To: Design
Subject: Kick-off, arc welding robot on a pedestal and floor track

A builder of welding cells wants a six-axis arc welding robot on a pedestal, travelling on a short floor track. Its customers weld long steel booms and frames on trestles, where a fixed arm can't reach the whole seam. We expect to build 100 a year.

**Work**
- Payload is 6 kg, with its centre up to 80 mm in front of the tool flange and 50 mm off its axis. Reach is 1.79 m to the wrist centre.
- Seams lie 1.0 to 1.4 m above the floor and 0.8 to 1.5 m from the robot's upright axis. The torch points straight down.
- Track travel is at least 1 m, at 400 mm/s or more.
- A half turn between two fixtures takes under 1.6 s with the arm stretched and loaded.
- The torch returns to a point within 0.15 mm.
- Welding current is 300 A at 60% duty, with 1.2 mm wire.

**Place**
- The floor lane is 3.0 m long and 1.1 m wide, measured below the arm. Floors are up to 8 mm out of level.
- The cell builder's truck lifts 1,000 kg, so the whole station stays below that.
- Spatter, fume and grinding dust are always present.
- Supply is 380 V three-phase. The control cabinet stands at one end of the track.

**Interfaces and safety**
- The tool flange follows ISO 9409-1-40-4-M6.
- The station is taken apart for transport and must go back without new weld programs.
- If one of the first three axes runs away at full speed, it must be stopped without breaking a main part of the arm.

Our shop saws, cuts, bends, welds, turns, mills, grinds and paints. Outside firms supply castings, forgings, extrusions, mouldings, gears, heat treatment, plating, rubber parts and drives.

## Design

**Getting above the seam**

The torch hangs down, so its length sets the shoulder height. With breakaway mount, insulating collar and torch, the tip lies 305 mm below the wrist centre. A seam at 1.4 m puts the wrist at 1,705 mm.

I choose links of 735 mm and 860 mm, with the forearm's line 200 mm above the elbow axis. The elbow-to-wrist distance is √(860² + 200²) = 883 mm. With the shoulder 170 mm ahead of the upright axis, reach is 170 + 735 + 883 = 1,788 mm.

If the arm stood straight on the carriage, the shoulder would be 623 mm up. The far, high seam would then need 1,715 mm from shoulder to wrist, and the links give 1,618. So the base stands at 1,422 mm and the shoulder at 1,820. The farthest corner of the work now needs 1,426 mm. Over all four corners J2 runs from 21° to 80° forward, J3 from -58° to 20° and J5 from -14° to 41°, all well inside their ranges.

The column is a 250 × 8 mm square tube, chosen for stiffness. J2's peak torque of 1.96 kN m tilts its 1,125 mm by ML/EI = 0.14 mrad, or 0.25 mm at full reach. A 150 × 8 tube would give about 1.2 mm, and the torch would swing on after each stop.

**What each joint must hold**

Estimated masses are 28 kg for the lower arm, 28 for the elbow with wire feeder, 14 for the forearm and 3 for the wrist. Efficiency is taken as 0.8 for cycloidal reducers and 0.7 for strain wave ones.

- **J2**, stretched level: (28 × 0.37 + 28 × 0.84 + 14 × 1.27 + 3 × 1.65 + 6 × 1.8) × 9.81 = 661 N m. A 7.7 N m motor through 121:1 gives 745. At 100:1 it would give 616 and fail. This margin lets me leave out a balancer.
- **J3** carries about 20 kg m, or 200 N m, at the forearm's worst tilt. A 2.39 N m motor through 126:1 gives 240.
- **J1** carries no weight about its axis. The stretched arm has about 100 kg m², and reaching 175°/s in 0.4 s takes 760 N m of the 1,225 N m peak. A half turn takes 180/175 + 0.4 = 1.43 s.
- **J4** needs 12.5 N m for wrist and payload, and has 65. Its reducer is chosen for its hollow, which passes the wrist's cables.
- **J5** needs 6 × 9.81 × √(0.19² + 0.05²) = 11.6 N m, plus 0.9 for the wrist itself. A 0.32 N m motor gives 11.2 at 50:1, too little, and about 18 at 80:1.
- **J6** needs 2.9 N m and has 11 at 50:1.

Each reducer has its own output bearing, so no joint needs a separate main bearing; a ball bearing in the fork's other cheek helps J5. At full speed all six arm motors run above their rated speed and below their limit, which suits short moves only. J1 and J2 pass 3,300 rpm, against 2,500 rated and 4,000 at most.

The J5 and J6 motors lie across the forearm and drive by belts in its cheeks. Motors at the elbow would need two long shafts through J4, where the cables run.

**Links and base**

The turret, lower arm, elbow and forearm are hollow and are machined on two or more sides. At 100 a year, sand casting suits them: A356, heat treated to T6 before machining. Milling them from solid would waste most of the block, and die-casting tools would serve too few pieces. The base is cast iron. Most flat and bent pieces are laser-cut, and shafts and flanges are turned.

**A track that stays light and stands firm**

A 40 mm bed plate, 2.2 m by 0.62 m, weighs 428 kg. Two 120 × 6 mm tubes with five cross members weigh about 117. The plate would bring the station to about 1,130 kg, so I weld the frame from tube. Seats for rails and rack are milled after welding.

Four ball blocks run on two size 30 rails, 490 mm apart. A module 2 rack and a 30-tooth pinion drive the carriage. A ball screw would also manage this stroke, but the pinion lifts out upward with its gearbox. The motor is the J1 and J2 type, so one spare serves three axes. About 540 kg moves, and 1.25 m/s² takes 675 N of the rated 2.8 kN. At 500 mm/s the motor turns at 2,390 rpm.

A J2 runaway puts about 5 kN m into the floor. Even feet as wide as the lane would resist only 820 × 9.81 × 0.55 = 4.4 kN m by weight, so the sleepers are anchored. Six M16 jack screws level them, with 10 mm of travel.

None of our machines takes the welded pedestal. Its top plate is therefore milled alone, levelled on set screws over the column's head and bedded in 2 mm of steel-filled epoxy. The foot is bedded likewise. Dowels bring pedestal and arm back to their places.

**Stopping a runaway**

The stretched arm holds about 470 J about J1, and the motor's rotor about 80 more at 3,340 rpm. A mild steel post on the base is meant to bend before the castings are overloaded, at an estimated 40 kN or less. It is sized for only 500 J, so its neck must be reworked for 550. J2 and J3 meet crush pads rated at 560 J and 170 J, against estimated energies of 460 J and 115 J. All these are changed after a full-speed hit. On the track, polyurethane buffers stop the carriage; I reckon with 10 kN on each.

**Wire, current and cables**

A wire drum 0.5 m across on the carriage would lengthen carriage and track alike, to about 3.2 m. A 5 kg S200 spool rides on the turret instead, and the feeder sits on the elbow, so the torch lead is only 1.35 m long.

The bought source gives 350 A at 60% duty, or 350 × √0.6 = 271 A r.m.s. Four 25 mm² leads share this in the arm at 68 A each, because one thick lead would resist the loops at shoulder and elbow. Two 70 mm² leads do so on the track.

An energy chain runs between the beams. The harness rises through J1 in a sleeve, its motor wires loose and greased, with 480 mm to share the twist. Encoder and seam sensor cables are screened, and a spatter sleeve covers the arm's bundle.

**Assembly and service**

The frame is welded and painted. Rails, carriage and drive follow; then the track is levelled and anchored, and pedestal and top plate go on. The base, J1 reducer and turret go on as one unit. The elbow, and the forearm with its wrist, are also built on the bench. Harness, feeder and tool come last. Pins at each arm joint set the zeros. Grease nipples, J4's belt adjustment and the encoder battery hatch are reached from outside; the wrist's belts lie under the cheek covers.

**Check**

- Payload and load offsets: met by the joint sums.
- Reach: met, 1,788 mm, which is 1.79 m.
- Seam zone: met at all four corners.
- Track: met, 1,200 mm at 500 mm/s.
- Half turn: met by calculation, 1.43 s.
- Return within 0.15 mm: not shown. The track pinion's backlash, drawn as 0.15 mm, uses up the limit if the carriage arrives from either side. The controller must always approach from one side, or the drive be preloaded; then to be tested.
- Welding current: met, 350 A at 60%.
- Lane: met, 2.66 × 0.93 m with the chain at its rearmost.
- Floor: met, 10 mm of levelling.
- Mass: met, about 820 kg estimated, some 20 kg of cables and about 15 kg for the step platform, 855 kg in all; the first one is to be weighed.
- Spatter and dust: wipers, gaskets and sleeves are fitted; to be tested.
- Supply: met for the welding source and the three 380 V drives. J3 to J6 have 220 V drives, which can run between a phase and neutral; where the supply has no neutral, the cabinet needs a transformer.
- Flange: met in its holes, recess and outside. The seal needs 62 mm, against the standard's 50 mm, so the flange is turned down to 50 mm over the 6 mm in front of the seal. The counterbores of J6's output screws reach 50.5 mm across and open this outside in eight slits, 2.7 mm wide. The screw heads lie 14 mm behind the face, where the flange has its full 62 mm. The slits are deburred; sealant to close them against dust has still to be added to the design.
- Return after transport: pedestal and arm are doweled, but the sleepers' 20 mm holes leave the track 2 mm each way round its M16 anchors. It needs locating pins in the floor, or reference points from which the controller shifts its programs; to be tested.
- Runaway: the pads are sized, and J1's post is to be reworked; all to be tested.

These weak spots remain:
- The torch lead runs outside the wrist, so the controller must narrow J4 and J6 where it would wrap. With the wrist folded, the seam sensor also limits J6.
- The spool lasts about 70 minutes of arc at 8 m/min and is changed 1.8 m above the floor. So that nobody climbs on the track with it, a bought step platform with a handrail is to come with the station as loose kit; the parts list lacks it so far. It is 0.5 m high, which leaves the spool 1.3 m above the feet, and it must be cleared away before the robot starts.
- Motor phases in the arm are unscreened. Whether they disturb the encoders is open, and is to be measured with drives and arc on; if they do, these cables need screens.
- The cabinet must stand within about 4 m of the track's end, or the encoders' 5 V supply drops too far. Even then there is little to spare, so the voltage at J6's encoder and at the seam sensor is to be measured with the cables warm.

design.py (build123d, millimetres) builds the pieces and their assembly, and ends with product, the parts list, where each made piece names the folder of its shop programs. Its other words: bodies: what moves as one, the first standing still; joins: how the copies of a body hold; joints: a tree, each at 0 in the pose drawn; stops: copies that meet at the end of a range; couples: gears, screws, belts and cables; cables: drawn only; order: each copy with the way it comes from, and how far; show: about six seconds of the product at work; stands: false if it is held, hung or bolted down; mounted: what a wall, door or bench holds; carries: the load of its use; yearly: how many are made in a year; spec: the ratings, loads, sizes and flows of such a product; drives: what moves each axis; tools: tool points with their payload; harnesses: wires and cables with their ends, holds and runs, cut to length. Part 1 of 6:

FILE: design.py
"""Six-axis arc welding robot (6 kg, 1.79 m reach) on a pedestal and a rack-driven floor track."""

import math
from bisect import bisect
from functools import cache
from itertools import accumulate
from typing import NamedTuple

from build123d import *


X, Y, Z = Vector(1, 0, 0), Vector(0, 1, 0), Vector(0, 0, 1)

# ================================================================ standards
SCREW_PITCH = {3: 0.5, 4: 0.7, 5: 0.8, 6: 1, 8: 1.25, 10: 1.5, 12: 1.75, 16: 2}
CLEARANCE = {3: 3.4, 4: 4.5, 5: 5.5, 6: 6.6, 8: 9, 10: 11, 12: 13.5, 16: 18}  # ISO 273
COUNTERBORE = {3: 6.5, 4: 8, 5: 10, 6: 11, 8: 15, 10: 18, 12: 20, 16: 26}  # DIN 974
CAP_HEAD = {3: (5.5, 2.5), 4: (7, 3), 5: (8.5, 4), 6: (10, 5), 8: (13, 6), 10: (16, 8), 12: (18, 10), 16: (24, 14)}  # ISO 4762: head, key
BUTTON_HEAD = {3: (5.7, 2), 4: (7.6, 2.5), 5: (9.5, 3), 6: (10.5, 4)}  # ISO 7380: head, key
HEX_HEAD = {10: (16, 6.4), 16: (24, 10)}  # ISO 4017: flats, height
CLINCH = {4: (5.4, 7.9), 5: (6.4, 8.7)}  # self-clinching nuts: shank, body
KEY_DEPTH = {3: 1.4, 5: 2.3, 6: 2.8, 10: 3.3}  # DIN 6885, in the hub
DRAFT = 1.5  # degrees, on all patterns
SLOPE = math.tan(math.radians(DRAFT))
STOCK = 3  # on cast faces that are machined
FIT = 0.04  # comes off every spigot that slides into a seat
BEARING_PRESS = 0.02  # half of it goes onto a bearing's journal, a quarter onto a small one
LEAD = 0.5  # lead-in chamfer
SHOULDER_HIGH = 4  # of the milled shoulders that the rails are pushed against
FRAME_DOWEL = (12, 40)  # ISO 2338
CLOCKING_DOWEL = (6, 12)  # ISO 2338
PIN_TRAVEL = 1  # of the second pin of a pair, in its slot
ZERO_PIN, ZERO_FORK = 5, 30  # at each axis's zero, a pin passes through both links, or a fork of two pins enters both


def spot(out, level, u, v):
    """The point (u, v) on the plane square to a main axis at that level: (y, z) for X, (x, z) for Y, (x, y) for Z."""
    return Vector(level, u, v) if abs(out.X) > 0.5 else Vector(u, level, v) if abs(out.Y) > 0.5 else Vector(u, v, level)


def ring(out, level, circle, count, start=0, centre=(0, 0)):
    turns = [math.radians(start + 360 * k / count) for k in range(count)]
    return [spot(out, level, centre[0] + circle / 2 * math.cos(a), centre[1] + circle / 2 * math.sin(a)) for a in turns]


def grid(out, level, us, vs):
    return [spot(out, level, u, v) for u in us for v in vs]


def point(place, *p):
    return (place * Pos(Vector(*p))).position


def heading(place, *v):
    return (point(place, *v) - place.position).normalized()


def facing(at, out, x_dir=None):
    """The place at a point whose z looks along out."""
    return Location(Plane(at, x_dir=x_dir, z_dir=out))


class Holes(NamedTuple):
    """Like holes. out points out of the metal; sink is a counterbore (diameter, height) that rises above the spots."""
    spots: list
    out: Vector
    d: float
    depth: float
    pitch: float = 0
    blind: bool = False
    sink: tuple = ()
    reamed: bool = False
    countersink: float = 0


class Screws(NamedTuple):
    """Like screws. The spots lie under the heads; grip is what they clamp."""
    spots: list
    out: Vector
    size: int
    length: float
    grip: float
    standard: str = "ISO4762"

    def at(self, *places):
        return self._replace(spots=[point(p, s) for p in places for s in self.spots], out=heading(places[0], self.out))

    def clearance(self, sunk=0):
        return Holes(self.spots, self.out, CLEARANCE[self.size], self.grip, sink=(COUNTERBORE[self.size], sunk) if sunk else ())

    def tapped(self, through=0):
        pitch = SCREW_PITCH[self.size]
        depth = through or math.ceil(self.length - self.grip + 1.5 * pitch)
        return Holes([s - self.out * self.grip for s in self.spots], self.out, self.size, depth, pitch, blind=not through)

    def clinched(self, sheet):
        """The holes for their self-clinching nuts."""
        return Holes([s - self.out * self.grip for s in self.spots], self.out, CLINCH[self.size][0], sheet)


class Seat(NamedTuple):
    """A machined round recess, from the middle of its floor up along out."""
    floor: Vector
    out: Vector
    d: float
    height: float
    lead: float = 0


class Pocket(NamedTuple):
    """A milled flat or pocket, from its floor at level up along out; radius 0 faces the piece off."""
    out: Vector
    level: float
    us: tuple
    vs: tuple
    height: float
    radius: float = 0


class Keyseat(NamedTuple):
    """A round-ended slot; floor is the middle of its floor."""
    floor: Vector
    out: Vector
    width: float
    length: float
    height: float
    along: Vector = Z
    through: bool = False


class Stop(NamedTuple):
    """A padded post on the lower arm, which runs round the next link's hub between two lugs."""
    radius: float
    angle: float  # from the lower arm's line, about y
    face: float  # of the lugs, from the robot's middle plane
    lug: tuple  # thick at the tip, long to the root
    pad: tuple
    post: tuple

    @property
    def level(self):
        return self.face - self.pad[0] / 2 - 0.5


class Turned(NamedTuple):
    """A turned piece along z: its steps outside and inside as (diameter, from, to)."""
    outside: list
    inside: list = []
    chamfer: float = LEAD


class Servo(NamedTuple):
    """A flange-mounted AC servo: flange face at z = 0, shaft toward -z, sockets toward +y."""
    square: float
    circle: float
    screw: int
    spigot: float
    spigot_length: float
    flange: float
    length: float
    shaft: float
    shaft_length: float
    key: float

    def screws(self, length):
        return Screws(ring(Z, self.flange, self.circle, 4 if self.square > 40 else 2, 45), Z, self.screw, length, self.flange)

    @property
    def brake(self):
        return round(0.6 * self.length), round(0.8 * self.length)

    @property
    def sockets(self):
        """The mouths of the power socket and of the encoder socket."""
        return Vector(0, 0.5 * self.square + 10, 0.48 * self.length), Vector(0, 0.44 * self.square + 10, 0.9 * self.length)


class Reducer(NamedTuple):
    """A reducer with its own output bearing: output face at z = 0, motor toward +z."""
    output: float
    length: float
    pilot: tuple  # diameter, from, to
    flange: tuple
    bore: float


class Gear(NamedTuple):
    module: float
    teeth: int
    start: float
    end: float
    backlash: float = 0.1

    @property
    def pitch_d(self):
        return self.module * self.teeth

    @property
    def tip_d(self):
        return self.module * (self.teeth + 2)


# ================================================================ skeleton
BASE_Z = 1422
SHOULDER_X, SHOULDER_Z = 170, 398
LOWER_LENGTH = 735
FOREARM_RISE, FOREARM_LENGTH = 200, 860
FLANGE_X = 110
POSE = {"J1": 12, "J2": -37, "J3": -11, "J4": 0, "J5": 116, "J6": 0}  # J2 forward from upright, J3 up from square, J5 down
LIMITS = {"J1": (-165, 165), "J2": (-75, 135), "J3": (-83, 170), "J4": (-180, 180), "J5": (-130, 130), "J6": (-360, 360)}
STROKE = (-150, 1050)
OVERRUN = 3  # degrees from the controller's limits to the hard stops
HARD_LIMITS = {axis: (LIMITS[axis][0] - OVERRUN, LIMITS[axis][1] + OVERRUN) for axis in ("J1", "J2", "J3")}
STOP_PAD, STOP_POST = (25, 12, 2), (36, 30)  # diameter, height, edge; wide, thick between its two pads
CRUSH_PAD, CRUSH_POST = (32, 40, 4), (36, 36)  # a runaway of J2 (460 J) crushes the pad by under 25 mm, at 37 kN at most
ELBOW_PAD = (25, 20, 2)  # J3's crush pad
ARM_STOPS = {"J2": Stop(134, -10, 57, (28, 106), CRUSH_PAD, CRUSH_POST), "J3": Stop(114, 15, 79, (36, 92), ELBOW_PAD, STOP_POST)}

FLOOR = Location()
BASE = Pos(0, 0, BASE_Z)
TURRET = BASE * Rot(0, 0, POSE["J1"])
SHOULDER = TURRET * Pos(SHOULDER_X, 0, SHOULDER_Z) * Rot(0, POSE["J2"], 0)
LOWER = SHOULDER * facing((0, 0, 0), -Y, Z)  # x along the link, y toward its back, z away from the turret
ELBOW = SHOULDER * Pos(0, 0, LOWER_LENGTH) * Rot(0, -POSE["J3"], 0)
FOREARM = ELBOW * Pos(0, 0, FOREARM_RISE) * Rot(POSE["J4"], 0, 0)
WRIST = FOREARM * Pos(FOREARM_LENGTH, 0, 0) * Rot(0, POSE["J5"], 0)
TOOL = WRIST * Rot(POSE["J6"], 0, 0) * facing((FLANGE_X, 0, 0), X, Z)  # z out of the flange, x toward the sensor

# ================================================================ bought drives, by catalogue
SERVO_130 = Servo(130, 145, 8, 110, 5, 12, 180, 22, 55, 6)
SERVO_80 = Servo(80, 90, 6, 70, 3, 8, 132, 19, 35, 6)
SERVO_60 = Servo(60, 70, 5, 50, 3, 7, 120, 14, 30, 5)
SERVO_40 = Servo(40, 46, 4, 30, 2.5, 5, 96, 8, 25, 3)
J1_REDUCER = Reducer(150, 68, (182, 8, 65), (222, 27, 51), 66)  # hollow cycloidal, size 50C
J2_REDUCER = Reducer(140, 74, (160, 9, 70), (189, 20, 44), 36)  # cycloidal, size 80N
J3_REDUCER = Reducer(118, 65, (133, 8, 60), (159, 18, 38), 32)  # cycloidal, size 42N
J4_REDUCER = Reducer(110, 61, (100, 46, 61), (142, 18, 46), 45)  # hollow strain wave, size 32
WRIST_REDUCER = Reducer(52, 28, (63, 3, 22), (79, 22, 28), 8)  # flat strain wave, size 17
INPUT_SHOULDER, INPUT_ENDS = 12, {"J5": 47, "J6": 60}  # of its input shaft: the diameter behind the pulley or gear, and the reach
O_RING_AT = 5  # past a cycloidal reducer's flange
MOTOR_O_RING = {"J1": (SERVO_130.spigot, 2), "J2": (SERVO_130.spigot, 2), "J3": (SERVO_80.spigot, 1.5)}  # bore, cord
OUTPUT_O_RING = {"J1": (98, 2), "J2": (60, 2), "J3": (60, 2)}  # inside the screw circles
O_RING_DEPTH = {2: 1.5, 1.5: 1.15}  # of the recess, by cord: a quarter is squeezed
RATIO = {"track": 15, "J1": 32.54, "J2": 121, "J3": 126, "J4": 50, "J5": 80, "J6": 50}  # input to output, both against the case
BELT_PITCH, BELT_LINE, BELT_BACK = 3, 0.38, 1.2  # HTD 3M

# ================================================================ floor track
TRACK_X = (-885, 1315)
SLEEPER, SLEEPER_X = (160, 884, 20), (-745, 275, 1225)
ANCHOR_X, ANCHOR_Y, JACK_X, JACK_Y = -35, 405, 50, 350
BEAM, BEAM_WALL, BEAM_Y = 120, 6, 252
BEAM_TOP, BEAM_INNER = SLEEPER[2] + BEAM, BEAM_Y - BEAM / 2
CROSS, CROSS_WALL, CROSS_X = 80, 6, (-745, -235, 275, 750, 1225)
END_PLATE, END_NOTCH = (640, 150, 15), 180
END_PLACES = [facing((x, 0, 0), side * X, side * Y) for side, x in zip((-1, 1), TRACK_X)]
FRAME_EARTH, LOCK_WASHER = Pos(60, 60, END_PLATE[2]), (8.4, 15, 0.8)  # DIN 6798 A
EARTH_SCREW = Screws([Z * LOCK_WASHER[2]], Z, 8, 12, LOCK_WASHER[2])
PAD, RAIL_Y, RAIL_X = (60, 16), 245, (-780, 1300)
RAIL, RAIL_Z = (28, 26), BEAM_TOP + PAD[1]  # profile rail, size 30
BLOCK, BLOCK_X = (97, 60, 45), (-330, 170)
RAIL_SCREWS = Screws(grid(Z, 14, range(RAIL_X[0] + 40, RAIL_X[1], 80), [0]), Z, 8, 25, 14)
GUARD_X, GUARD_Z, GUARD_LIP, GUARD_SHEET = (-800, 1300), (38, 235), 45, 3
GUARD_Y = BEAM_Y + BEAM / 2 + GUARD_SHEET
GUARD_SCREWS = Screws(grid(Y, GUARD_Y, range(-945, 946, 630), (55, 105)), Y, 6, 10, GUARD_SHEET, "ISO7380")
GUARD_PLACES = [Pos(sum(GUARD_X) / 2, 0, 0) * Rot(0, 0, turn) for turn in (0, 180)]
RIB, RIB_X, RIB_SLOT = (60, 66, 10), (-985, 0, 985), 5  # foot, height, thickness; from the guards' middle; room round each for its weld
DECK_Z = SLEEPER[2] + CROSS  # top of the cross members
LEDGE, LEDGE_SHOULDER, LEDGE_X = (35, 55), 6, (-770, 775)  # carries the rack, and is welded from below
RACK, RACK_TEETH, RACK_BACK, RACK_Z = 24, 212, BEAM_INNER - 10, DECK_Z + LEDGE[1] - LEDGE_SHOULDER
TRACK_GEAR = Gear(2, 30, 0, 26, 0.15)
DRIVE_X, DRIVE_Y = -470, RACK_BACK - RACK + TRACK_GEAR.module - TRACK_GEAR.pitch_d / 2
RACK_X = DRIVE_X - 33 * math.pi * TRACK_GEAR.module  # a gap faces the pinion
RACK_SCREWS = Screws(grid(Z, RACK_Z + 17, range(-635, 620, 125), [RACK_BACK - 9]), Z, 6, 30, 17)
BUFFER, BUFFER_Y, BUFFER_Z = (40, 30, 5), 125, 145
DOG, DOG_X = (30, 30, 66), (-610, 670)  # tripped 5 mm beyond each end of the stroke
TRAY, TRAY_SHEET, TRAY_X = (160, 45), 3, (-1150, 1290)
CHAIN_SCREW_Y = (-32, 32)
CHAIN, CHAIN_PITCH, CHAIN_RADIUS, CHAIN_CLAMP = (140, 64), 65, 135, 45
CHAIN_BUNDLE = 49  # the cables in the clamp at each end
CHAIN_Z = DECK_Z + TRAY_SHEET + CHAIN[1] / 2
CHAIN_BEND_X, CHAIN_FIXED_X, CHAIN_MOVING_X = -1070, 1205, -780
CHAIN_SCREWS = Screws(grid(Z, 6 - CHAIN[1] / 2, [20], CHAIN_SCREW_Y), Z, 6, 16, 6)  # through the tongue at each end
CHAIN_TOW_SCREWS = CHAIN_SCREWS._replace(length=12)
CHAIN_ENDS = Pos(CHAIN_FIXED_X, 0, CHAIN_Z), Pos(CHAIN_MOVING_X, 0, CHAIN_Z + 2 * CHAIN_RADIUS)

# ================================================================ carriage
CARRIAGE_X, CARRIAGE_WIDTH, CARRIAGE_PLATE = (-800, 262), 590, 25
BLOCK_SEAT = (120, 80, 1)  # milled under the plate
CARRIAGE_Z = RAIL_Z + BLOCK[2] - BLOCK_SEAT[2] + CARRIAGE_PLATE
BLOCK_PLACES = [Pos(x, side * RAIL_Y, RAIL_Z) for side in (-1, 1) for x in BLOCK_X]
BLOCK_SCREWS = Screws(grid(Z, BLOCK[2] + 14.5, (-20, 20), (-20, 20)), Z, 8, 25, 14.5)
STRIKER = (30, 50, 75)
STRIKER_X = TRACK_X[0] + BUFFER[1] - STROKE[0] + 10 + STRIKER[0] / 2, TRACK_X[1] - BUFFER[1] - STROKE[1] - 10 - STRIKER[0] / 2
GEARBOX, GEARBOX_PILOT, GEARBOX_SHAFT = (110, 175), (90, 30), (32, 88, 10)  # square, height; diameter, length; diameter, reach, key
GEARBOX_SHOULDER = (40, GEARBOX_PILOT[1] + 1)  # of its shaft: diameter, reach
GEARBOX_PLATE, GEARBOX_WINDOW, MESH_TRAVEL = (196, 130, 15), 110, 3  # the plate slides each way to set the mesh, and lifts out with the drive
GEARBOX_PLACE = Pos(DRIVE_X, DRIVE_Y, CARRIAGE_Z + GEARBOX_PLATE[2])
GEARBOX_SCREWS = Screws(ring(Z, -GEARBOX_PLATE[2], 120, 4, 45), -Z, 8, 30, GEARBOX_PLATE[2])
GEARBOX_PLATE_SCREWS = Screws(grid(Z, 0, (-80, 80), (-45, 45)), Z, 10, 35, GEARBOX_PLATE[2])
MESH_BLOCK, MESH_BLOCK_PLACE = (40, 20, 20), Pos(DRIVE_X + 40, DRIVE_Y - GEARBOX_PLATE[1] / 2 - 20, CARRIAGE_Z)
MESH_SCREW = Screws([Vector(0, -15, 10)], -Y, 8, 35, 5)  # pushes the plate toward the rack
TRACK_MOTOR = GEARBOX_PLACE * Pos(0, 0, GEARBOX[1]) * Rot(0, 0, -90)
TRACK_PINION = Turned([(TRACK_GEAR.tip_d, 0, 26), (52, 26, 58)], [(GEARBOX_SHAFT[0], 0, 58)])  # the shaft runs on under its teeth
TRACK_PINION_PLACE = GEARBOX_PLACE * Pos(0, 0, -GEARBOX_SHOULDER[1] - TRACK_PINION.inside[0][2]) * Rot(0, 0, 90)
PINION_WASHER = (CLEARANCE[12], 44, 8)
TRACK_PINION_SCREW = Screws([-Z * PINION_WASHER[2]], -Z, 12, 35, PINION_WASHER[2] + 1)  # draws the pinion up the k6 shaft, against its shoulder
SWITCH_GAP = 2  # over the dogs, set by the switches' threads
SWITCH_HOLES = Holes(grid(Z, CARRIAGE_Z, (-480, -440, -400), [DOG[1] / 2 - BEAM_INNER]), Z, 12, CARRIAGE_PLATE, 1)  # home, rear, front
OILER_HOLE = Holes([Vector(-350, RACK_BACK - RACK + 2, CARRIAGE_Z)], Z, 10, CARRIAGE_PLATE, 1)
OIL_PORT, OIL_O_RING = Pos(-42, 0, BLOCK[2]), (7, 1.5)  # each block takes its oil from above, through the carriage plate
OIL_Z, OIL_TAIL = 7, 15  # of the oil lines, above the plate; of their fittings
OIL_ELBOWS = [place * OIL_PORT * Pos(0, 0, CARRIAGE_PLATE - BLOCK_SEAT[2]) * Rot(0, 0, turn) for place, turn in zip(BLOCK_PLACES, (45, -150, -45, 150))]
DISTRIBUTOR, DISTRIBUTOR_PITCH, DISTRIBUTOR_PLACE = (76, 20, 14), 16, Pos(-320, -140, CARRIAGE_Z)
DISTRIBUTOR_INLET = Vector(-DISTRIBUTOR_PITCH, 0, DISTRIBUTOR[2] + OIL_TAIL)
DISTRIBUTOR_OUTLETS = [facing((k * DISTRIBUTOR_PITCH, side * (DISTRIBUTOR[1] / 2 + OIL_TAIL), OIL_Z), side * Y) for k, side in ((0, -1), (1, -1), (0, 1), (1, 1), (-1, 1))]  # four blocks, rack
DISTRIBUTOR_SCREWS = Screws(grid(Z, DISTRIBUTOR[2], (-31, 31), [0]), Z, 5, 25, DISTRIBUTOR[2])
OIL_CLIP = (4, OIL_Z)  # bore, height
OIL_CLIPS = ([Pos(x, side * (RAIL_Y + 8), CARRIAGE_Z) * Rot(0, 0, -90) for side in (-1, 1) for x in (-200, -20)]
             + [DISTRIBUTOR_PLACE * Pos(outlet.position.X, 200, 0) for outlet in DISTRIBUTOR_OUTLETS[2:]])
CARRIAGE_EARTH = Pos(-370, -20, CARRIAGE_Z)
TOW_X, TOW_SHEET, TOW_Y = (-775, -450), 6, (-104, -54, 54)  # foot's edge, web, top's edge
TOW_Z = CHAIN_ENDS[1].position.Z - CHAIN[1] / 2
TOW_SCREWS = Screws(grid(Z, CARRIAGE_Z + TOW_SHEET, (-640, -560, -475), [-90]), Z, 8, 20, TOW_SHEET)
RISER_STRAP, RISER_TIE, RISER_BUNDLES = (40, 82, 195, 5), 178, (36, 40)  # wide, foot, high, sheet; one holds each end of the rising cables
RISER_SCREWS = Screws(grid(Z, RISER_STRAP[3], [0], (50, 72)), Z, 5, 12, RISER_STRAP[3])
TIE_EYES = (8, 18)  # a cable tie passes through two holes: diameter, spacing
WELD_STUD, LUG_STACK, LUG_WASHER = (34, 12, 22, 2), 10, (10.5, 16, 1.5)  # insulator and copper core, each across and high; the ring lugs on it
LUG_BOLT, STUD_HIGH = Screws([Z * (LUG_STACK + LUG_WASHER[2])], Z, 10, 25, LUG_STACK + LUG_WASHER[2], "ISO4017"), WELD_STUD[1] + WELD_STUD[3]
STAND_X, STAND_Y, STAND_Z, STAND_PLATE = (-792, -572), (80, 490), 385, 8
WELDER = (216, 370, 430)
WELDER_PLACE = Pos(sum(STAND_X) / 2, sum(STAND_Y) / 2, STAND_Z)
WELDER_SOCKETS = {name: Vector(WELDER[0] / 2 + 8, -150, z) for name, z in (("mains", 330), ("control", 385))}
WELDER_STUDS = [facing((x, -WELDER[1] / 2 - STUD_HIGH, z), -Y, X) * Rot(0, 0, turn) for x, z, turn in ((-10, 335, 65), (-50, 235, -55))]  # plus, minus
WELDER_SCREWS = Screws(grid(Z, 4, (-60, 60), (-196, 196)), Z, 6, 12, 4)
BOX_SHEET, BOX_FLANGE = 2.5, 26
GASKET, GASKET_GAP, SEALANT = 3, 2, 6  # closed-cell foam, free and squeezed; the bead in each corner of a box
JUNCTION_BOX = (130, 270, 115)  # across its flanged sides, high, deep
JUNCTION_PLACE = facing((-665, -172, CARRIAGE_Z + JUNCTION_BOX[1] / 2), -X, -Y)  # z from its back to its lid, y up
JUNCTION_SCREWS = Screws(grid(Z, CARRIAGE_Z + BOX_SHEET, (-762, -715), (-212, -132)), Z, 6, 12, BOX_SHEET)
LID_SCREWS = Screws(grid(Z, JUNCTION_BOX[2] + GASKET_GAP + BOX_SHEET, (-82, 82), (-95, 95)), Z, 5, 10, GASKET_GAP + BOX_SHEET, "ISO7380")
TERMINAL_SCREWS = Screws(grid(Z, BOX_SHEET + 5, (-50, 50), [0]), Z, 4, 10, 5)
JUNCTION_EARTH = Vector(35, -60, 0)
GROMMET, GROMMET_SPOTS = (16, 24, 29), grid(X, -JUNCTION_BOX[0] / 2, (-90, 90), [60])  # bore, groove, rim
PUMP_GROMMET, PUMP_GROMMET_SPOT = (5, 10, 15), Vector(25, JUNCTION_BOX[1] / 2, 85)
LAMP, LAMP_TIER, LAMP_FOOT = 50, 42, 108
LAMP_PLACE = Pos(-712, -150, CARRIAGE_Z + JUNCTION_BOX[1])
LAMP_SCREWS = Screws(ring(Z, 5, 60, 4, 45), Z, 4, 10, 5)
PUMP, PUMP_PLACE = (128, 160, 235), Pos(-580, -203, CARRIAGE_Z)  # tank across, tank high, high in all
PUMP_SOCKET, PUMP_OUTLET = Vector(-43, -56, 172), Vector(38, 22, 170)
PUMP_SCREWS = Screws(grid(Z, 6, (-55, 55), (-55, 55)), Z, 6, 16, 6)

# ================================================================ pedestal
COLUMN, COLUMN_WALL, COLUMN_RADIUS = 250, 8, 22
TOP_PLATE_STOCK, ISLAND = 2, 140  # milled off its top, all round an island that the base covers
FOOT_PLATE, COLUMN_HEAD, TOP_PLATE = (490, 20), (240, 25), (360, 25 - TOP_PLATE_STOCK)
# No machine takes the welded pedestal, so the top plate is milled alone and screwed on. It and the foot are levelled
# on set screws and bedded in steel-filled epoxy, which takes up what the welds have warped
CHOCK, FOOT_CHOCK, DOWEL_POT = 2, (484, 424, 200), 20  # thickness; long, wide, open middle; the holes in which the foot's dowels are potted
FOOT_Z, HEAD_Z = CARRIAGE_Z + CHOCK, -TOP_PLATE[1] - CHOCK  # the head's top is measured from the base
COLUMN_Z = FOOT_Z + FOOT_PLATE[1], BASE_Z + HEAD_Z - COLUMN_HEAD[1]
COLUMN_WINDOW = ((-110, 30), (-36, 36), 16)  # lets the waist's harness hang into the column
GUSSET, GUSSET_OFFSET = (90, 26, 620, 10), 40  # foot, head, height, thickness
PEDESTAL_SCREWS = Screws(grid(Z, COLUMN_Z[0], (-210, 210), (-140, 140)) + grid(Z, COLUMN_Z[0], (-160, 160), (-192, 192)), Z, 16, 45, FOOT_PLATE[1] + CHOCK, "ISO4017")
TOP_PLATE_SCREWS = Screws(grid(Z, 0, (-85, 0, 85), (-85, 85)), Z, 16, 50, -HEAD_Z)  # their heads stand in the base's hollow
FOOT_LEVELLERS = Screws(grid(Z, CARRIAGE_Z + 25, (-215, 215), (-195, 195)), Z, 12, 25, 25 - FOOT_PLATE[1] - CHOCK, "ISO4026")
TOP_LEVELLERS = Screws(grid(Z, 0, (-102, 102), (-56, 56)), Z, 12, 25, 0, "ISO4026")
FOOT_DOWELS, BASE_DOWELS = grid(Z, CARRIAGE_Z, (-205, 205), [0]), [Vector(100, 155, 0) * side for side in (-1, 1)]

# ================================================================ base and waist
BASE_SQUARE, BASE_FOOT, BASE_HEIGHT, BASE_RADIUS, BASE_WALL = 340, 20, 158, 166, 12
BASE_BACK, BASE_NECK, BASE_FOOT_WIDE = -240, 250, 48
BASE_DECK = (78, 100)
BASE_SCREWS = Screws(grid(Z, BASE_FOOT, (-150, 150), (-150, 150)), Z, 16, 50, BASE_FOOT)
J1_UNIT = Pos(0, 0, 95)
J1_CASE_SCREWS = Screws(ring(Z, J1_REDUCER.flange[1], 204, 12), -Z, 8, 40, 24)
J1_OUTPUT_SCREWS = Screws(ring(Z, -15, 118, 9), -Z, 10, 30, 15)
WAIST_D, WAIST_BORE, WAIST_MOUTH = 52, 48, 56  # the cable tube, outside and inside; the turret's bore above it
WAIST_TUBE = Turned([(76, -4, 0), (WAIST_D - FIT, 0, 138)], [(WAIST_BORE, -4, 138)])
WAIST_TUBE_PLACE = Pos(0, 0, BASE_DECK[0] + 2)
WAIST_TUBE_SCREWS = Screws(ring(Z, -4, 66, 3, 60), -Z, 5, 10, 4)
WAIST_O_RING, WAIST_O_RING_PLACE = (WAIST_D, 2), WAIST_TUBE_PLACE * Rot(180, 0, 0)
WAIST_BUNDLE = 32
HANGER_X, HANGER_TOE, HANGER_TOP = (-106, -66), 62, BASE_DECK[0] + 2
HANGER_TIES = [(x, -250) for x in (sum(HANGER_X) / 2, 0)]  # x, z: down into the column, and up again along J1, so that 480 mm share its twist
HANGER_SCREWS = Screws(grid(Z, HANGER_TOP - 6, (-96, -76), [48]), -Z, 8, 16, 6)
TIE_POST_D, TIE_POST_STUD, TIE_POST_SHORT, TIE_POST_LONG = 12, 9, 55, 85
BASE_POST = facing((-128, 19, BASE_DECK[0] + 2), -Z, Y)
WAIST_STOP, WAIST_STOP_FOOT, WAIST_STOP_ROOF = (25, 112, 66), 18, 24  # a mild steel post, on a thicker part of the neck's roof
WAIST_STOP_NECK = (20, 35)  # wide, up to; a runaway of J1 (500 J) bends it by 30 degrees at under 40 kN, and spares the castings
WAIST_STOP_PLACE, WAIST_STOP_POST = Pos(-224, 0, BASE_HEIGHT), Pos(0, 0, 53)
WAIST_STOP_SCREWS = Screws(grid(Z, WAIST_STOP_FOOT, [0], (-42, 42)), Z, 12, 40, WAIST_STOP_FOOT)
WAIST_LUG = ((185, 234), 36, (191, 227))  # cast on the turret's nose
J1_GREASE_PORT = facing(ring(Z, BASE_DECK[0] + 2, 90, 1, 100)[0], -Z)  # under the reducer's output, inside its O-ring
J1_GREASE_INLET, GREASE_TAIL = facing((0, BASE_RADIUS - 3, 32), Y, X), 16
BASE_EARTH = Pos(-224, 105, BASE_HEIGHT)
J1_ZERO = Holes([Vector(0, BASE_RADIUS, BASE_HEIGHT - 13)], Y, ZERO_PIN, BASE_WALL + 4, reamed=True)
CONNECTOR_BOX = (190, 148, 125)
CONNECTOR_PLACE = facing((BASE_BACK - GASKET_GAP - CONNECTOR_BOX[2], 0, 80), X, Y)  # z from its back to the base, y up
CONNECTOR_SCREWS = Screws(grid(Z, CONNECTOR_BOX[2] - BOX_SHEET, (-111, 111), (-40, 40)), -Z, 5, 16, BOX_SHEET + GASKET_GAP)
SOCKET, SOCKET_CUTOUT, HOOD = (43, 28), 35, 60  # heavy-duty bulkhead housings: wide, high
SOCKET_LENGTHS = {"X1": 120, "X2": 73}  # sizes 24B and 10B
SOCKET_PLACES = {"X1": Pos(15, -30, 0) * Rot(0, 0, 90), "X2": Pos(40, 28, 0) * Rot(0, 0, 90)}
SOCKET_SCREWS = {name: Screws(grid(Z, -4, (-16, 16), (-long / 2 - 5, long / 2 + 5)), -Z, 4, 10, 4) for name, long in SOCKET_LENGTHS.items()}
PANEL_SCREWS = SOCKET_SCREWS["X1"]._replace(spots=[s for name, place in SOCKET_PLACES.items() for s in SOCKET_SCREWS[name].at(place).spots])
HOOD_GLAND = Vector(-SOCKET[0] / 2 - 22, 0, -SOCKET[1] - HOOD / 2)
GAS_UNION = Vector(-72, -12, 0)
WELD_TERMINAL, WELD_TERMINAL_PLACE = (30, 1.5, 27), facing((-58, -CONNECTOR_BOX[1] / 2, 45), -Y, Z)  # in the box's floor: thread, pitch, flats
TERMINAL_STUDS = [Pos(0, 0, STUD_HIGH) * Rot(0, 0, 175), facing((0, 0, -BOX_SHEET - STUD_HIGH), -Z, X) * Rot(0, 0, 28)]  # outside, inside
RISER_PLACES = [facing((-590, 0, TOW_Z), Z, -Y), BASE * CONNECTOR_PLACE * facing((-12, -CONNECTOR_BOX[1] / 2, -35), -Y, X)]
BOARD, BOARD_HOLES = (70, 60, 1.6), grid(Z, 0, (-31, 31), (-26, 26))
STANDOFF = 8
BOARD_PLACE = facing((CONNECTOR_BOX[0] / 2 + GASKET_GAP + BOX_SHEET - STANDOFF, 18, 66), -X, Z)
HATCH, HATCH_WINDOW = (92, 98), (76, 66)  # the board comes out with it, for a change of cells
HATCH_SCREWS = Screws(grid(Z, -STANDOFF, (-33, 33), (-41, 41)), -Z, 4, 10, BOX_SHEET + GASKET_GAP, "ISO7380")
EARTH_STUDS = [Vector(-25, 48, 0), Vector(-60, 48, 0), Vector(-22, 12, 0)]  # supply, lower arm, screens
EARTH_STUD_WASHER, RING_LUG = (5.3, 10, 0.6), 0.8
BOARD_SCREWS = Screws([s + Z * BOARD[2] for s in BOARD_HOLES], Z, 3, 6, BOARD[2], "ISO7380")

CENTRE_GEAR, J1_GEAR = Gear(1.5, 95, 79, 93), Gear(1.5, 27, 0, 16)
TURRET_RADIUS, TURRET_SKIRT, TURRET_TOP, TURRET_BLEND = 168, 162, 228, 10
J1_MOTOR_ANGLE, J1_OFFSET = 135, (CENTRE_GEAR.pitch_d + J1_GEAR.pitch_d) / 2
J1_MOTOR = Rot(0, 0, J1_MOTOR_ANGLE) * Pos(J1_OFFSET, 0, TURRET_TOP) * Rot(0, 0, -90)
J1_PINION = Turned([(J1_GEAR.tip_d, 0, 16), (36, 16, 46)], [(SERVO_130.shaft, 0, 46)])
J1_PINION_PLACE = J1_MOTOR * Pos(0, 0, -SERVO_130.shaft_length)
J1_PINION_SET = Screws([Vector(0, 19, 34)], Y, 6, 8, 0, "ISO4026")
BEARING_6812, WAIST_SEAL = (60, 78, 10), (WAIST_D, 62, 8)
UPRIGHT = Plane((0, 0, 0), x_dir=Z, z_dir=Y)  # rows that rise along z and part at y = 0
TURRET_ROWS = [(TURRET_SKIRT - 6, 20, 202, -92, 92, 2.8), (230, 36, 205, -76, 78, 3), (280, 62, 213, -57, 60, 3.5), (330, 84, 234, -52, 46, 4), (372, 100, 240, -46, 34, 4)]
TURRET_ROOM_ROWS = [(150, 124, 190, -62, 62, 2.6), (205, 100, 183, -60, 60, 2.8), (245, 62, 186, -56, 58, 3), (280, 74, 197, -45, 48, 3.5), (320, 92, 216, -40, 36, 4)]  # the nose is thicker behind its lugs
SHOULDER_FACES, SHOULDER_RADII = (-58, 50), (114, 88)
J2_UNIT = facing((SHOULDER_X, -66, SHOULDER_Z), Y, X)
J2_MOTOR = facing((SHOULDER_X, SHOULDER_FACES[1], SHOULDER_Z), Y, -Z)
J1_VENT = Pos(-30, -42, TURRET_TOP)
J2_VENT = Pos(SHOULDER_X, 28, SHOULDER_Z + 97)
J2_CASE_SCREWS = Screws(ring(Z, J2_REDUCER.flange[1], 174, 12, 15), -Z, 8, 40, 24)
J2_OUTPUT_SCREWS = Screws(ring(Z, -20, 110, 15), -Z, 10, 35, 20)
CABLE_PLATE, BRACKET_PLATE = [(-98, -55), (-38, -55), (-38, -150), (22, -150), (22, -205), (-98, -205)], 6
CABLE_PLATE_SCREWS = Screws([Vector(x, y, TURRET_TOP + BRACKET_PLATE) for x, y in ((-80, -70), (-54, -92))], Z, 8, 20, BRACKET_PLATE)
CABLE_PLATE_POSTS = [facing((0, -174, TURRET_TOP + BRACKET_PLATE), Z, Y)]
TURRET_POSTS = [Pos(-118, -82, TURRET_TOP) * Rot(0, 0, 110), Pos(-146, 16, TURRET_TOP)]
SPOOL, SPOOL_CENTRE = (200, 55, 50.5), Vector(-150, 236, 375)  # 5 kg spool, ISO 544 S200, at its smallest bore
SPOOL_FOOT, SPOOL_TIE = ((-8, 62), 108), (-70, 350)
SPOOL_SCREWS = Screws([Vector(x, y, TURRET_TOP + BRACKET_PLATE) for x, y in ((14, 140), (46, 128))], Z, 8, 16, BRACKET_PLATE)
LINER_GUIDE_PLACE = Pos(SHOULDER_X, -5, SHOULDER_Z + SHOULDER_RADII[0] - 4)
LINER_GUIDE, LINER_Z = (70, 30, 30), 21
LINER_CLAMP = Screws([Vector(0, 0, LINER_GUIDE[2] + 0.5)], Z, 5, 6, 0.5, "ISO4026")  # grips the wire's liner
LINER_GUIDE_SCREWS = Screws(grid(Z, 8, (-26, 26), [0]), Z, 5, 16, 8)

# ================================================================ lower arm
LOWER_HUBS, LOWER_PARTING = (112, 76), 122
LOWER_ROWS = [(-112, -112, 112, 61, 166, 5), (90, -84, 122, 63, 170, 5), (190, -32, 130, 76, 176, 4.5), (290, -2, 135, 84, 176, 4), (400, 14, 136, 85, 174, 4),
              (520, 14, 131, 85, 171, 4), (620, -2, 120, 85, 167, 4), (680, -48, 102, 83, 163, 4.5), (811, -76, 76, 82, 158, 5)]
LOWER_ROOM_ROWS = [(150, 34, 92, 106, 160, 3), (205, 26, 100, 102, 164, 3), (250, 2, 122, 91, 166, 3.5), (310, 12, 126, 93, 167, 4), (400, 23, 127, 94, 165, 4),
                   (520, 23, 122, 94, 162, 4), (570, 26, 108, 102, 159, 3.5), (600, 32, 88, 114, 157, 3), (640, 30, 78, 118, 154, 3)]
J2_OUTPUT = facing((0, 0, 66), -Z, X)
J3_OUTPUT = facing((LOWER_LENGTH, 0, 87), -Z, X)
J3_OUTPUT_SCREWS = Screws(ring(Z, -18, 84, 12), -Z, 8, 30, 18)
SCOOPS = [((0, 0, 84), (165, 62, 36), 100), ((LOWER_LENGTH, 0, 60), (628, 56, 30), 116)]  # hub and tip as (x, y, radius); floor
CAP_SHEET, CAP_D = 2, (146, 104)
CAP_PLACES = [Pos(hub[0], 0, floor - CAP_SHEET) for hub, _, floor in SCOOPS]
CAP_SCREWS = Screws(ring(Z, CAP_SHEET, 48, 3), Z, 4, 10, CAP_SHEET, "ISO7380")
LOWER_POSTS = [facing((146, 44, SCOOPS[0][2] - 2), Z, Y), facing((652, 28, SCOOPS[1][2] - 2), Z, Y)]
LOWER_PLUGS = Screws([Vector(263, 92, 173), Vector(440, 96, 171), Vector(575, 92, 166)], Z, 6, 8, 0, "ISO7380")  # blank the holes for a hose pack
LOWER_EARTH = Pos(108, 70, SCOOPS[0][2] - 2)
STOP_POSTS = {stop: Pos(x, 0, 0) * Rot(0, 0, start - stop.angle) * Pos(stop.radius, 0, stop.level) for stop, x, start in zip(ARM_STOPS.values(), (0, LOWER_LENGTH), (0, 180))}
J2_ZERO, J3_ZERO = (103, 0), (-60, 60)  # from each axis: along the lower arm, toward its back

# ================================================================ elbow
ELBOW_FACES, ELBOW_RADIUS = (-80, 0), 92
HOUSING_X = (18, 192)
HOUSING_ROWS = [(HOUSING_X[0] - STOCK, 148, 312, -64, 64, 4), (70, 136, 312, -72, 72, 4), (130, 120, 298, -79, 79, 3), (HOUSING_X[1] + STOCK, 118, 282, -80, 80, 2.1)]
NECK_ROWS = [(-48, -20, 58, -60, 5, 3), (0, -30, 112, -72, 14, 3), (60, 10, 152, -68, 34, 3.5), (110, 42, 170, -58, 48, 3.5), (170, 40, 174, -55, 52, 3.5)]
CHIN_ROWS = [(140, 78, 200, -61, 61, 2.2), (187, 88, 200, -56, 56, 2.2)]
HOUSING_ROOM_ROWS = [(-10, 158, 302, -43, 43, 3.5), (42, 154, 302, -44, 44, 3.5), (70, 146, 297, -54, 54, 2.4), (105, 146, 270, -54, 54, 2.2), (125, 146, 254, -54, 54, 2), (220, 146, 254, -54, 54, 2)]
NECK_ROOM_ROWS = [(28, 86, 114, -48, 6, 3), (74, 56, 136, -52, 24, 3), (110, 52, 132, -47, 37, 3.5), (185, 56, 122, -38, 38, 3.5)]
J3_UNIT = facing((0, -J3_OUTPUT.position.Z, 0), Y, X)
J3_MOTOR = facing((0, ELBOW_FACES[1], 0), Y, -X)
J3_VENT = facing((4 - ELBOW_RADIUS, -10, 0), -X)
J3_CASE_SCREWS = Screws(ring(Z, J3_REDUCER.flange[1], 146, 12, 15), -Z, 6, 35, 20)
GLAND_AT, GLAND_FACES, GLAND = (120, 38), (-68, 34), (36, 1.5, 31.5)  # thread, pitch, bore
J4_UNIT = facing((196, 0, FOREARM_RISE), -X, Y)
J4_CASE_SCREWS = Screws(ring(Z, J4_REDUCER.flange[1], 128, 8, 22.5), -Z, 5, 40, 28)
J4_OUTPUT_SCREWS = Screws(ring(Z, -7, 94, 8), -Z, 5, 16, 7)
J4_AXIS = facing((0, 0, FOREARM_RISE), X, Y)  # z along the forearm, y up
J4_CENTRES, J4_TEETH, J4_BELT = 74.1, (48, 72), (22, 37)  # belt 330-3M-15
BACK_PLATE, BACK_PLATE_Z = (124, 152, 16, 42), 229  # wide, high, thick, corner radius
BACK_PLATE_X = HOUSING_X[0] - BACK_PLATE[2]
BACK_PLATE_SCREWS = Screws(grid(X, BACK_PLATE_X, (-53, 53), (192, 230, 268)), -X, 5, 25, BACK_PLATE[2])
J4_MOTOR = facing((BACK_PLATE_X, 0, FOREARM_RISE + J4_CENTRES), -X, Z)
J4_PLATE, J4_TRAVEL = (60, 92, 6), 2.5  # the motor's plate slides each way in a recess, to fit and tension the belt
J4_MOTOR_SCREWS = SERVO_60.screws(12)
J4_PLATE_SCREWS = Screws(grid(Z, 0, (-16, 16), (-38, 38)), Z, 5, 14, J4_PLATE[2])
BELT_PORT, BELT_PLUG = facing((33, 63, 249), Y), (16, 1.5, 21, 12)  # for the tension meter; thread, pitch, head, length
J4_ZERO, ROOT_DOWEL = -75, 71  # above the forearm's axis
BEARING_6809, J4_SEAL = (45, 58, 7), (32, 45, 7)
J4_PULLEY_BORE, J4_PULLEY_HUB = 48, (60, 9)  # the pulley passes over the bearing's seat
DRIVE_TUBE = Turned([(BEARING_6809[0] + BEARING_PRESS / 2, 11, 18), (J4_PULLEY_BORE - FIT / 2, 18, 48), (52, 48, 112), (58, 112, 133)], [(37, 11, 118), (45, 118, 133)])
DRIVE_TUBE_SET = Screws([Vector(0, 29, 126)], Y, 5, 8, 0, "ISO4026")
SET_SLOT = Keyseat(Vector(0, 22, 43.5), Y, 5.2, 8, 2)  # J4's set screws stand in such slots
J4_FLANGE = Turned([(160, 194, 209), (76 - FIT, 209, 213)], [(J4_REDUCER.output, 194, 196), (32, 196, 213)])
J4_TUBE = (32, 2, -4, 213)  # diameter, wall, from, to
ELBOW_POSTS = [facing((75, 66, 185), Y, Z), facing((BACK_PLATE_X, 34, 172), -X, Z)]
FEEDER_Z, FEEDER_PLATE = 307, ((-112, 148), 124, 8)
FEEDER_PLATE_SCREWS = Screws(grid(Z, FEEDER_Z + FEEDER_PLATE[2], (38, 72), (-38, 38)), Z, 6, 20, FEEDER_PLATE[2], "ISO10642")
FEEDER_INSULATOR, FEEDER_BUSH = 2, Turned([(9, -10, -2), (14, -2, 0)], [(6.2, -10, 0)], 0)  # they keep the feeder's welding voltage off the arm
FEEDER = Pos(0, 0, FEEDER_Z + FEEDER_PLATE[2] + FEEDER_INSULATOR)
FEEDER_BASE, FEEDER_SCREWS = 8, Screws(grid(Z, 10, (-96, 132), (-50, 50)), Z, 6, 20, 10 + FEEDER_INSULATOR)
FEEDER_CASE = ((-75, 108), (-70, 30), (62, 185))
FEEDER_OUTLET, FEEDER_SOCKETS = Vector(196, 0, 58), grid(Y, 44, (-20, 20), [35])  # motor and valve, sensor
FEEDER_HOSE_MOUTHS = Vector(FEEDER_CASE[0][1] + 8, -20, 170), Vector(184, 0, 84)  # from the gas valve, into the torch socket
FEEDER_INLETS = [Vector(FEEDER_CASE[0][0] - 12, y, z) for y, z in ((-10, 150), (-40, 120))]  # gas, wire
FEEDER_STUD = facing((FEEDER_CASE[0][0] - STUD_HIGH, 12, 98), -X, Y)
TORCH_PLUG = (30, 125)  # with its kink guard

# ================================================================ forearm
ROOT_X, ROOT_D = (209, 221), 160
FOREARM_ROWS = [(215, -56, 56, -56, 56, 2.4), (290, -52, 58, -55, 55, 3.5), (405, -50, 62, -56, 56, 4), (445, -50, 94, -82, 82, 5), (475, -50, 95, -86, 86, 5), (550, -48, 92, -86, 86, 5),
                (610, -30, 85, -86, 86, 5), (705, -18, 71, -86, 86, 5), (780, -28, 61, -86, 86, 5), (912, -52, 52, -86, 86, 5)]
FOREARM_ROOM_ROWS = [(180, -35, 35, -35, 35, 2), (225, -35, 35, -35, 35, 2), (260, -46, 50, -48, 48, 3), (405, -43, 55, -48, 48, 4), (460, -42, 84, -47, 47, 5), (550, -40, 84, -47, 47, 6),
                     (610, -23, 77, -48, 48, 5), (650, -16, 72, -56, 56, 5), (716, -10, 62, -54, 54, 5), (738, -12, 48, -47, 47, 4), (752, -12, 8, -44, 44, 4)]
FORK_RADIUS, FORK_GAP = 52, 96
FORK_SLOT = [(786, -75), (940, -75), (940, 95), (726, 95)]
CHEEK_Y, BAY_Y = 66, 54  # the covers' seam; the floor of the motor bays
BAY, COVER_ROOF, COVER_STOCK = ((461, 600), (-28, 74)), (76, 81), 2
BAY_STEP = (581, -24)  # x, z: the bay's lower edge steps up where the skin rises under it
ROOT_SCREWS = Screws(ring(X, ROOT_X[1] - 1, 143, 8, 22.5), X, 6, 25, ROOT_X[1] - ROOT_X[0] - 1)
WRIST_MOTOR_X, WRIST_MOTOR_Z = {-1: 505, 1: 555}, 50  # J5 in the right cheek, J6 in the left
WRIST_MOTOR = {side: facing((x, side * BAY_Y, WRIST_MOTOR_Z), -side * Y, -side * X) for side, x in WRIST_MOTOR_X.items()}
MOTOR_PLATE = (82, 44, 4)
MOTOR_PLATE_SCREWS = Screws(grid(Z, -MOTOR_PLATE[2], (-33, 33), (-11, 11)), -Z, 4, 10, MOTOR_PLATE[2])
FOREARM_POST, CLIP = facing((476, 47, -14), -Y, Z), (12.2, 47)  # bore, height; reached through the right window
COVER_X, COVER_SPOTS = 440, [(453, 68), (453, -22), (625, 66), (625, -12), (790, 42), (790, -16)]
COVER_SCREWS = {side: Screws([Vector(x, side * (CHEEK_Y + 5), z) for x, z in COVER_SPOTS], side * Y, 4, 12, 5) for side in (-1, 1)}

WRIST_TEETH, WRIST_PULLEY_Y, WRIST_BELT = 24, 61, (7.5, 16.5)  # belts 789-3M-9 and 690-3M-9

# ================================================================ wrist
WRIST_D, WRIST_X, WRIST_DOME, WRIST_FLAT = 92, (-42, 104), 28, 34
WRIST_SEAL = (62, 85, 8)
J5_ZERO, J6_ZERO = 42, 7  # from the wrist's centre; from the tool flange
J5_UNIT = facing((0, 2 - WRIST_FLAT, 0), -Y, X)
J6_UNIT = facing((74, 0, 0), -X, Y)
WRIST_AXIS = facing((0, 0, 0), X, Y)  # z along J6
WRIST_BODY = Turned([(WRIST_D, *WRIST_X)], [(46, -22, 46), (WRIST_REDUCER.flange[0], 46, 96), (WRIST_SEAL[1], 96, WRIST_X[1])])
J5_CASE_SCREWS = Screws(ring(Z, WRIST_REDUCER.flange[2], 71, 8, 22.5), Z, 3, 12, 6)
J5_OUTPUT_SCREWS = Screws(ring(Z, -8, 27, 6), -Z, 4, 14, 8)
J6_CASE_SCREWS = Screws(ring(Z, WRIST_REDUCER.flange[1], 71, 8, 22.5), -Z, 3, 12, 6)
J6_OUTPUT_SCREWS = Screws(ring(Z, -19, 44, 8, 22.5), -Z, 3, 25, 19)
WRIST_CIRCLES = J5_OUTPUT_SCREWS, J6_OUTPUT_SCREWS  # the reducer's output has both
BEARING_6811, BEARING_688 = (55, 72, 9), (8, 16, 5)
CROSS_AXIS = facing((0, 0, 0), Y, X)  # z along J5 into the left cheek
CROSS_SEAT, CROSS_JOURNAL = BEARING_688[1] + FIT / 4, BEARING_688[0] + BEARING_PRESS / 4  # H7 and k5: the outer rings slide, and the shaft has end play
TRUNNION = Turned([(36 - FIT, 30, WRIST_FLAT), (53, WRIST_FLAT, 50), (55.01, 50, 60), (60, 60, 62)],
                  [(CROSS_SEAT, 30, 35), (14, 35, 54.9), (CROSS_SEAT, 54.9, 62)])
TRUNNION_SCREWS = Screws(ring(Z, 56, 44, 4, 45), Z, 4, 30, 56 - WRIST_FLAT)
CROSS_SHAFT = Turned([(8 - FIT / 2, 14, 30), (CROSS_JOURNAL, 30, 35), (10, 35, 55), (CROSS_JOURNAL, 55, 60), (8 - FIT / 2, 60, 79)], chamfer=0.3)
CROSS_KEY = (3, 10)  # as on the 40 mm servos' shafts, so that all four pulleys are alike
CROSS_KEYSEATS = [Keyseat(Vector(2.2, 0, z), X, *CROSS_KEY, 2) for z in (22, 70)]
SPACER = Turned([(10, 0, 1)], [(8.1, 0, 1)], 0)  # behind each mitre gear, it is lapped to set the backlash
MITRE, MITRE_BACK, MITRE_HUB = Gear(1.5, 20, 0, 6, 0.2), 29, 20
MITRE_SET = Screws([Vector(0, 9, 24)], Y, 4, 5, 0, "ISO4026")

# ================================================================ tool
FLANGE_BACK = J6_UNIT.position.X - FLANGE_X
TOOL_FLANGE = Turned([(WRIST_SEAL[0], FLANGE_BACK - 2, WRIST_X[1] - FLANGE_X), (50, WRIST_X[1] - FLANGE_X, 0)],
                     [(WRIST_REDUCER.output, FLANGE_BACK - 2, FLANGE_BACK), (20, FLANGE_BACK, -6), (25, -6, 0)])  # ISO 9409-1-40-4-M6 in front of the seal; J6's counterbores open its outside in narrow slits
ADAPTER = Turned([(25 - FIT, -4, 0), (90, 0, 14)], [(16, -4, 11), (30, 11, 14)])
ADAPTER_SCREWS = Screws(ring(Z, 7, 40, 4, 45), Z, 6, 16, 7)
DOWEL = Vector(20, 0, 0)
MOUNT, MOUNT_PLATE, MOUNT_GAP = (80, 14, 83), 14, 4  # collision mount: diameter, from, to; its tool plate tips across the gap
MOUNT_SOCKET = Vector(0, -MOUNT[0] / 2 - 5, 40)  # of its switch
MOUNT_SCREWS = Screws(ring(Z, MOUNT[1] + 9, 66, 4, 45), Z, 5, 20, 9)  # they clamp the floor of its housing only
COLLAR_SPIGOT, TORCH_SPIGOT = (32, 4), (20, 5)  # they centre the collar on the mount, and the torch in the collar
COLLAR = Turned([(COLLAR_SPIGOT[0] - FIT, MOUNT[2] - COLLAR_SPIGOT[1], MOUNT[2]), (88, MOUNT[2], 103)], [(TORCH_SPIGOT[0], MOUNT[2] - COLLAR_SPIGOT[1], 103)], 1)
TORCH = (64, 103, 163)
TORCH_INLET, TORCH_TIP = Vector(-62, 0, 116), Vector(0, 0, 195)
SENSOR_PLATE = 8
COLLAR_SCREWS = Screws(ring(Z, MOUNT[2] + 7, 66, 4), Z, 5, 16, 7)  # each under a plug
COLLAR_PLUG = (10.4, 7)
COLLAR_INSERT = (10, 1.25, 10)  # steel, in blind holes, for the torch's screws: thread, pitch, length
TORCH_SCREWS = Screws(ring(Z, TORCH[1] + 50, 48, 4, 45), Z, 5, 60, 50)  # tightened to 3 N m
BRACKET_SCREWS = Screws(ring(Z, TORCH[2] + SENSOR_PLATE, 48, 2), Z, 5, 16, SENSOR_PLATE)
SENSOR, SENSOR_X = (44, 40, 76), 108
SENSOR_SOCKETS = Vector(SENSOR_X, -SENSOR[1] / 2 - 5, 140), Vector(0, -TORCH[0] / 2 - 5, 140)  # on the sensor, on the torch
CRASH_SOCKET = SENSOR_SOCKETS[1] - Z * 22  # on the torch
SENSOR_SCREWS = Screws(grid(Z, TORCH[2] + SENSOR_PLATE, [SENSOR_X - 14], (-6, 6)), Z, 4, 16, SENSOR_PLATE)
TOOL_PIN = (4, 10)  # ISO 2338, half in each piece
COLLAR_PINS = [Vector(21, 0, MOUNT[2]), Vector(-21, 0, TORCH[1])]
BRACKET_PINS, SENSOR_PINS = ring(Z, TORCH[2], 48, 2, 90), grid(Z, TORCH[2], [SENSOR_X - 14], (-14, 14))


# ---------------------------------------------------------------- sculpted bodies
def contour(x, y0, y1, z0, z1, n, mid, slope):
    """The outline across X at x: y0 to y1 wide at height mid, z0 to z1 high; n is 2 for an ellipse, 6 for nearly square.
    Both halves lean in from mid by slope, the foundry's draft."""
    y, half, edges = (y0 + y1) / 2, (y1 - y0) / 2, []
    turns = [k * math.pi / 400 for k in range(401)]
    rise = [abs(math.sin(t)) ** (2 / n) if 0 < k < 400 else 0 for k, t in enumerate(turns)]
    for high in (z1 - mid, z0 - mid):
        lean = min(slope * abs(high), 0.6 * half)
        fine = [Vector(x, y + (half - lean * r) * math.copysign(abs(math.cos(t)) ** (2 / n), math.cos(t)), mid + high * r) for t, r in zip(turns, rise)]
        run = [0, *accumulate((b - a).length for a, b in zip(fine, fine[1:]))]
        spots = [(bisect(run, s := run[-1] * k / 12) - 1, s) for k in range(1, 12)]
        points = [fine[0], *(fine[i] + (fine[i + 1] - fine[i]) * ((s - run[i]) / (run[i + 1] - run[i])) for i, s in spots), fine[-1]]
        ways = [Vector(0, -lean, way * high).normalized() * (run[-1] / 12) for way in (1, -1)]
        edges.append(Edge.make_spline(points, ways, parameters=list(range(13)), scale=False))
    return Wire(edges)


def barrel(row, depth):
    """Rows that close an end as a barrel about Z, which narrows at its tip for draft."""
    x, y0, y1, z0, z1, n, mid = row
    y, rows = (y0 + y1) / 2, []
    for f in (0.12, 0.2, 0.3, 0.4, 0.5, 0.6, 0.7, 0.8, 0.87, 0.93, 0.97, 0.99, 1):
        fz = 1 - (1 - f) ** 4 * 1.3
        rows.append((x + depth * (1 - math.sqrt(1 - f * f)), y + (y0 - y) * f, y + (y1 - y) * f, mid + (z0 - mid) * fz, mid + (z1 - mid) * fz, n, mid))
    return rows


def even(rows):
    """Rows at even steps, on curves that pass through the given ones and never overshoot them."""
    steps = [math.hypot(b[0] - a[0], max(abs(v - u) for u, v in zip(a[1:5], b[1:5]))) for a, b in zip(rows, rows[1:])]
    rates = [[(v - u) / h for u, v in zip(a, b)] for a, b, h in zip(rows, rows[1:], steps)]
    slopes = [rates[0], *([2 * p * q / (p + q) if p * q > 0 else 0 for p, q in zip(a, b)] for a, b in zip(rates, rates[1:])), rates[-1]]
    out, count = [], min(max(round(sum(steps) / 15), 8), 44)
    for i in range(count):
        s, k = i * sum(steps) / (count - 1), 0
        while k < len(steps) - 1 and s > steps[k]:
            s, k = s - steps[k], k + 1
        t, h = s / steps[k], steps[k]
        out.append([(1 + 2 * t) * (1 - t) ** 2 * a + t * (1 - t) ** 2 * h * p + t * t * (3 - 2 * t) * b + t * t * (t - 1) * h * q
                    for a, b, p, q in zip(rows[k], rows[k + 1], slopes[k], slopes[k + 1])])
    return out
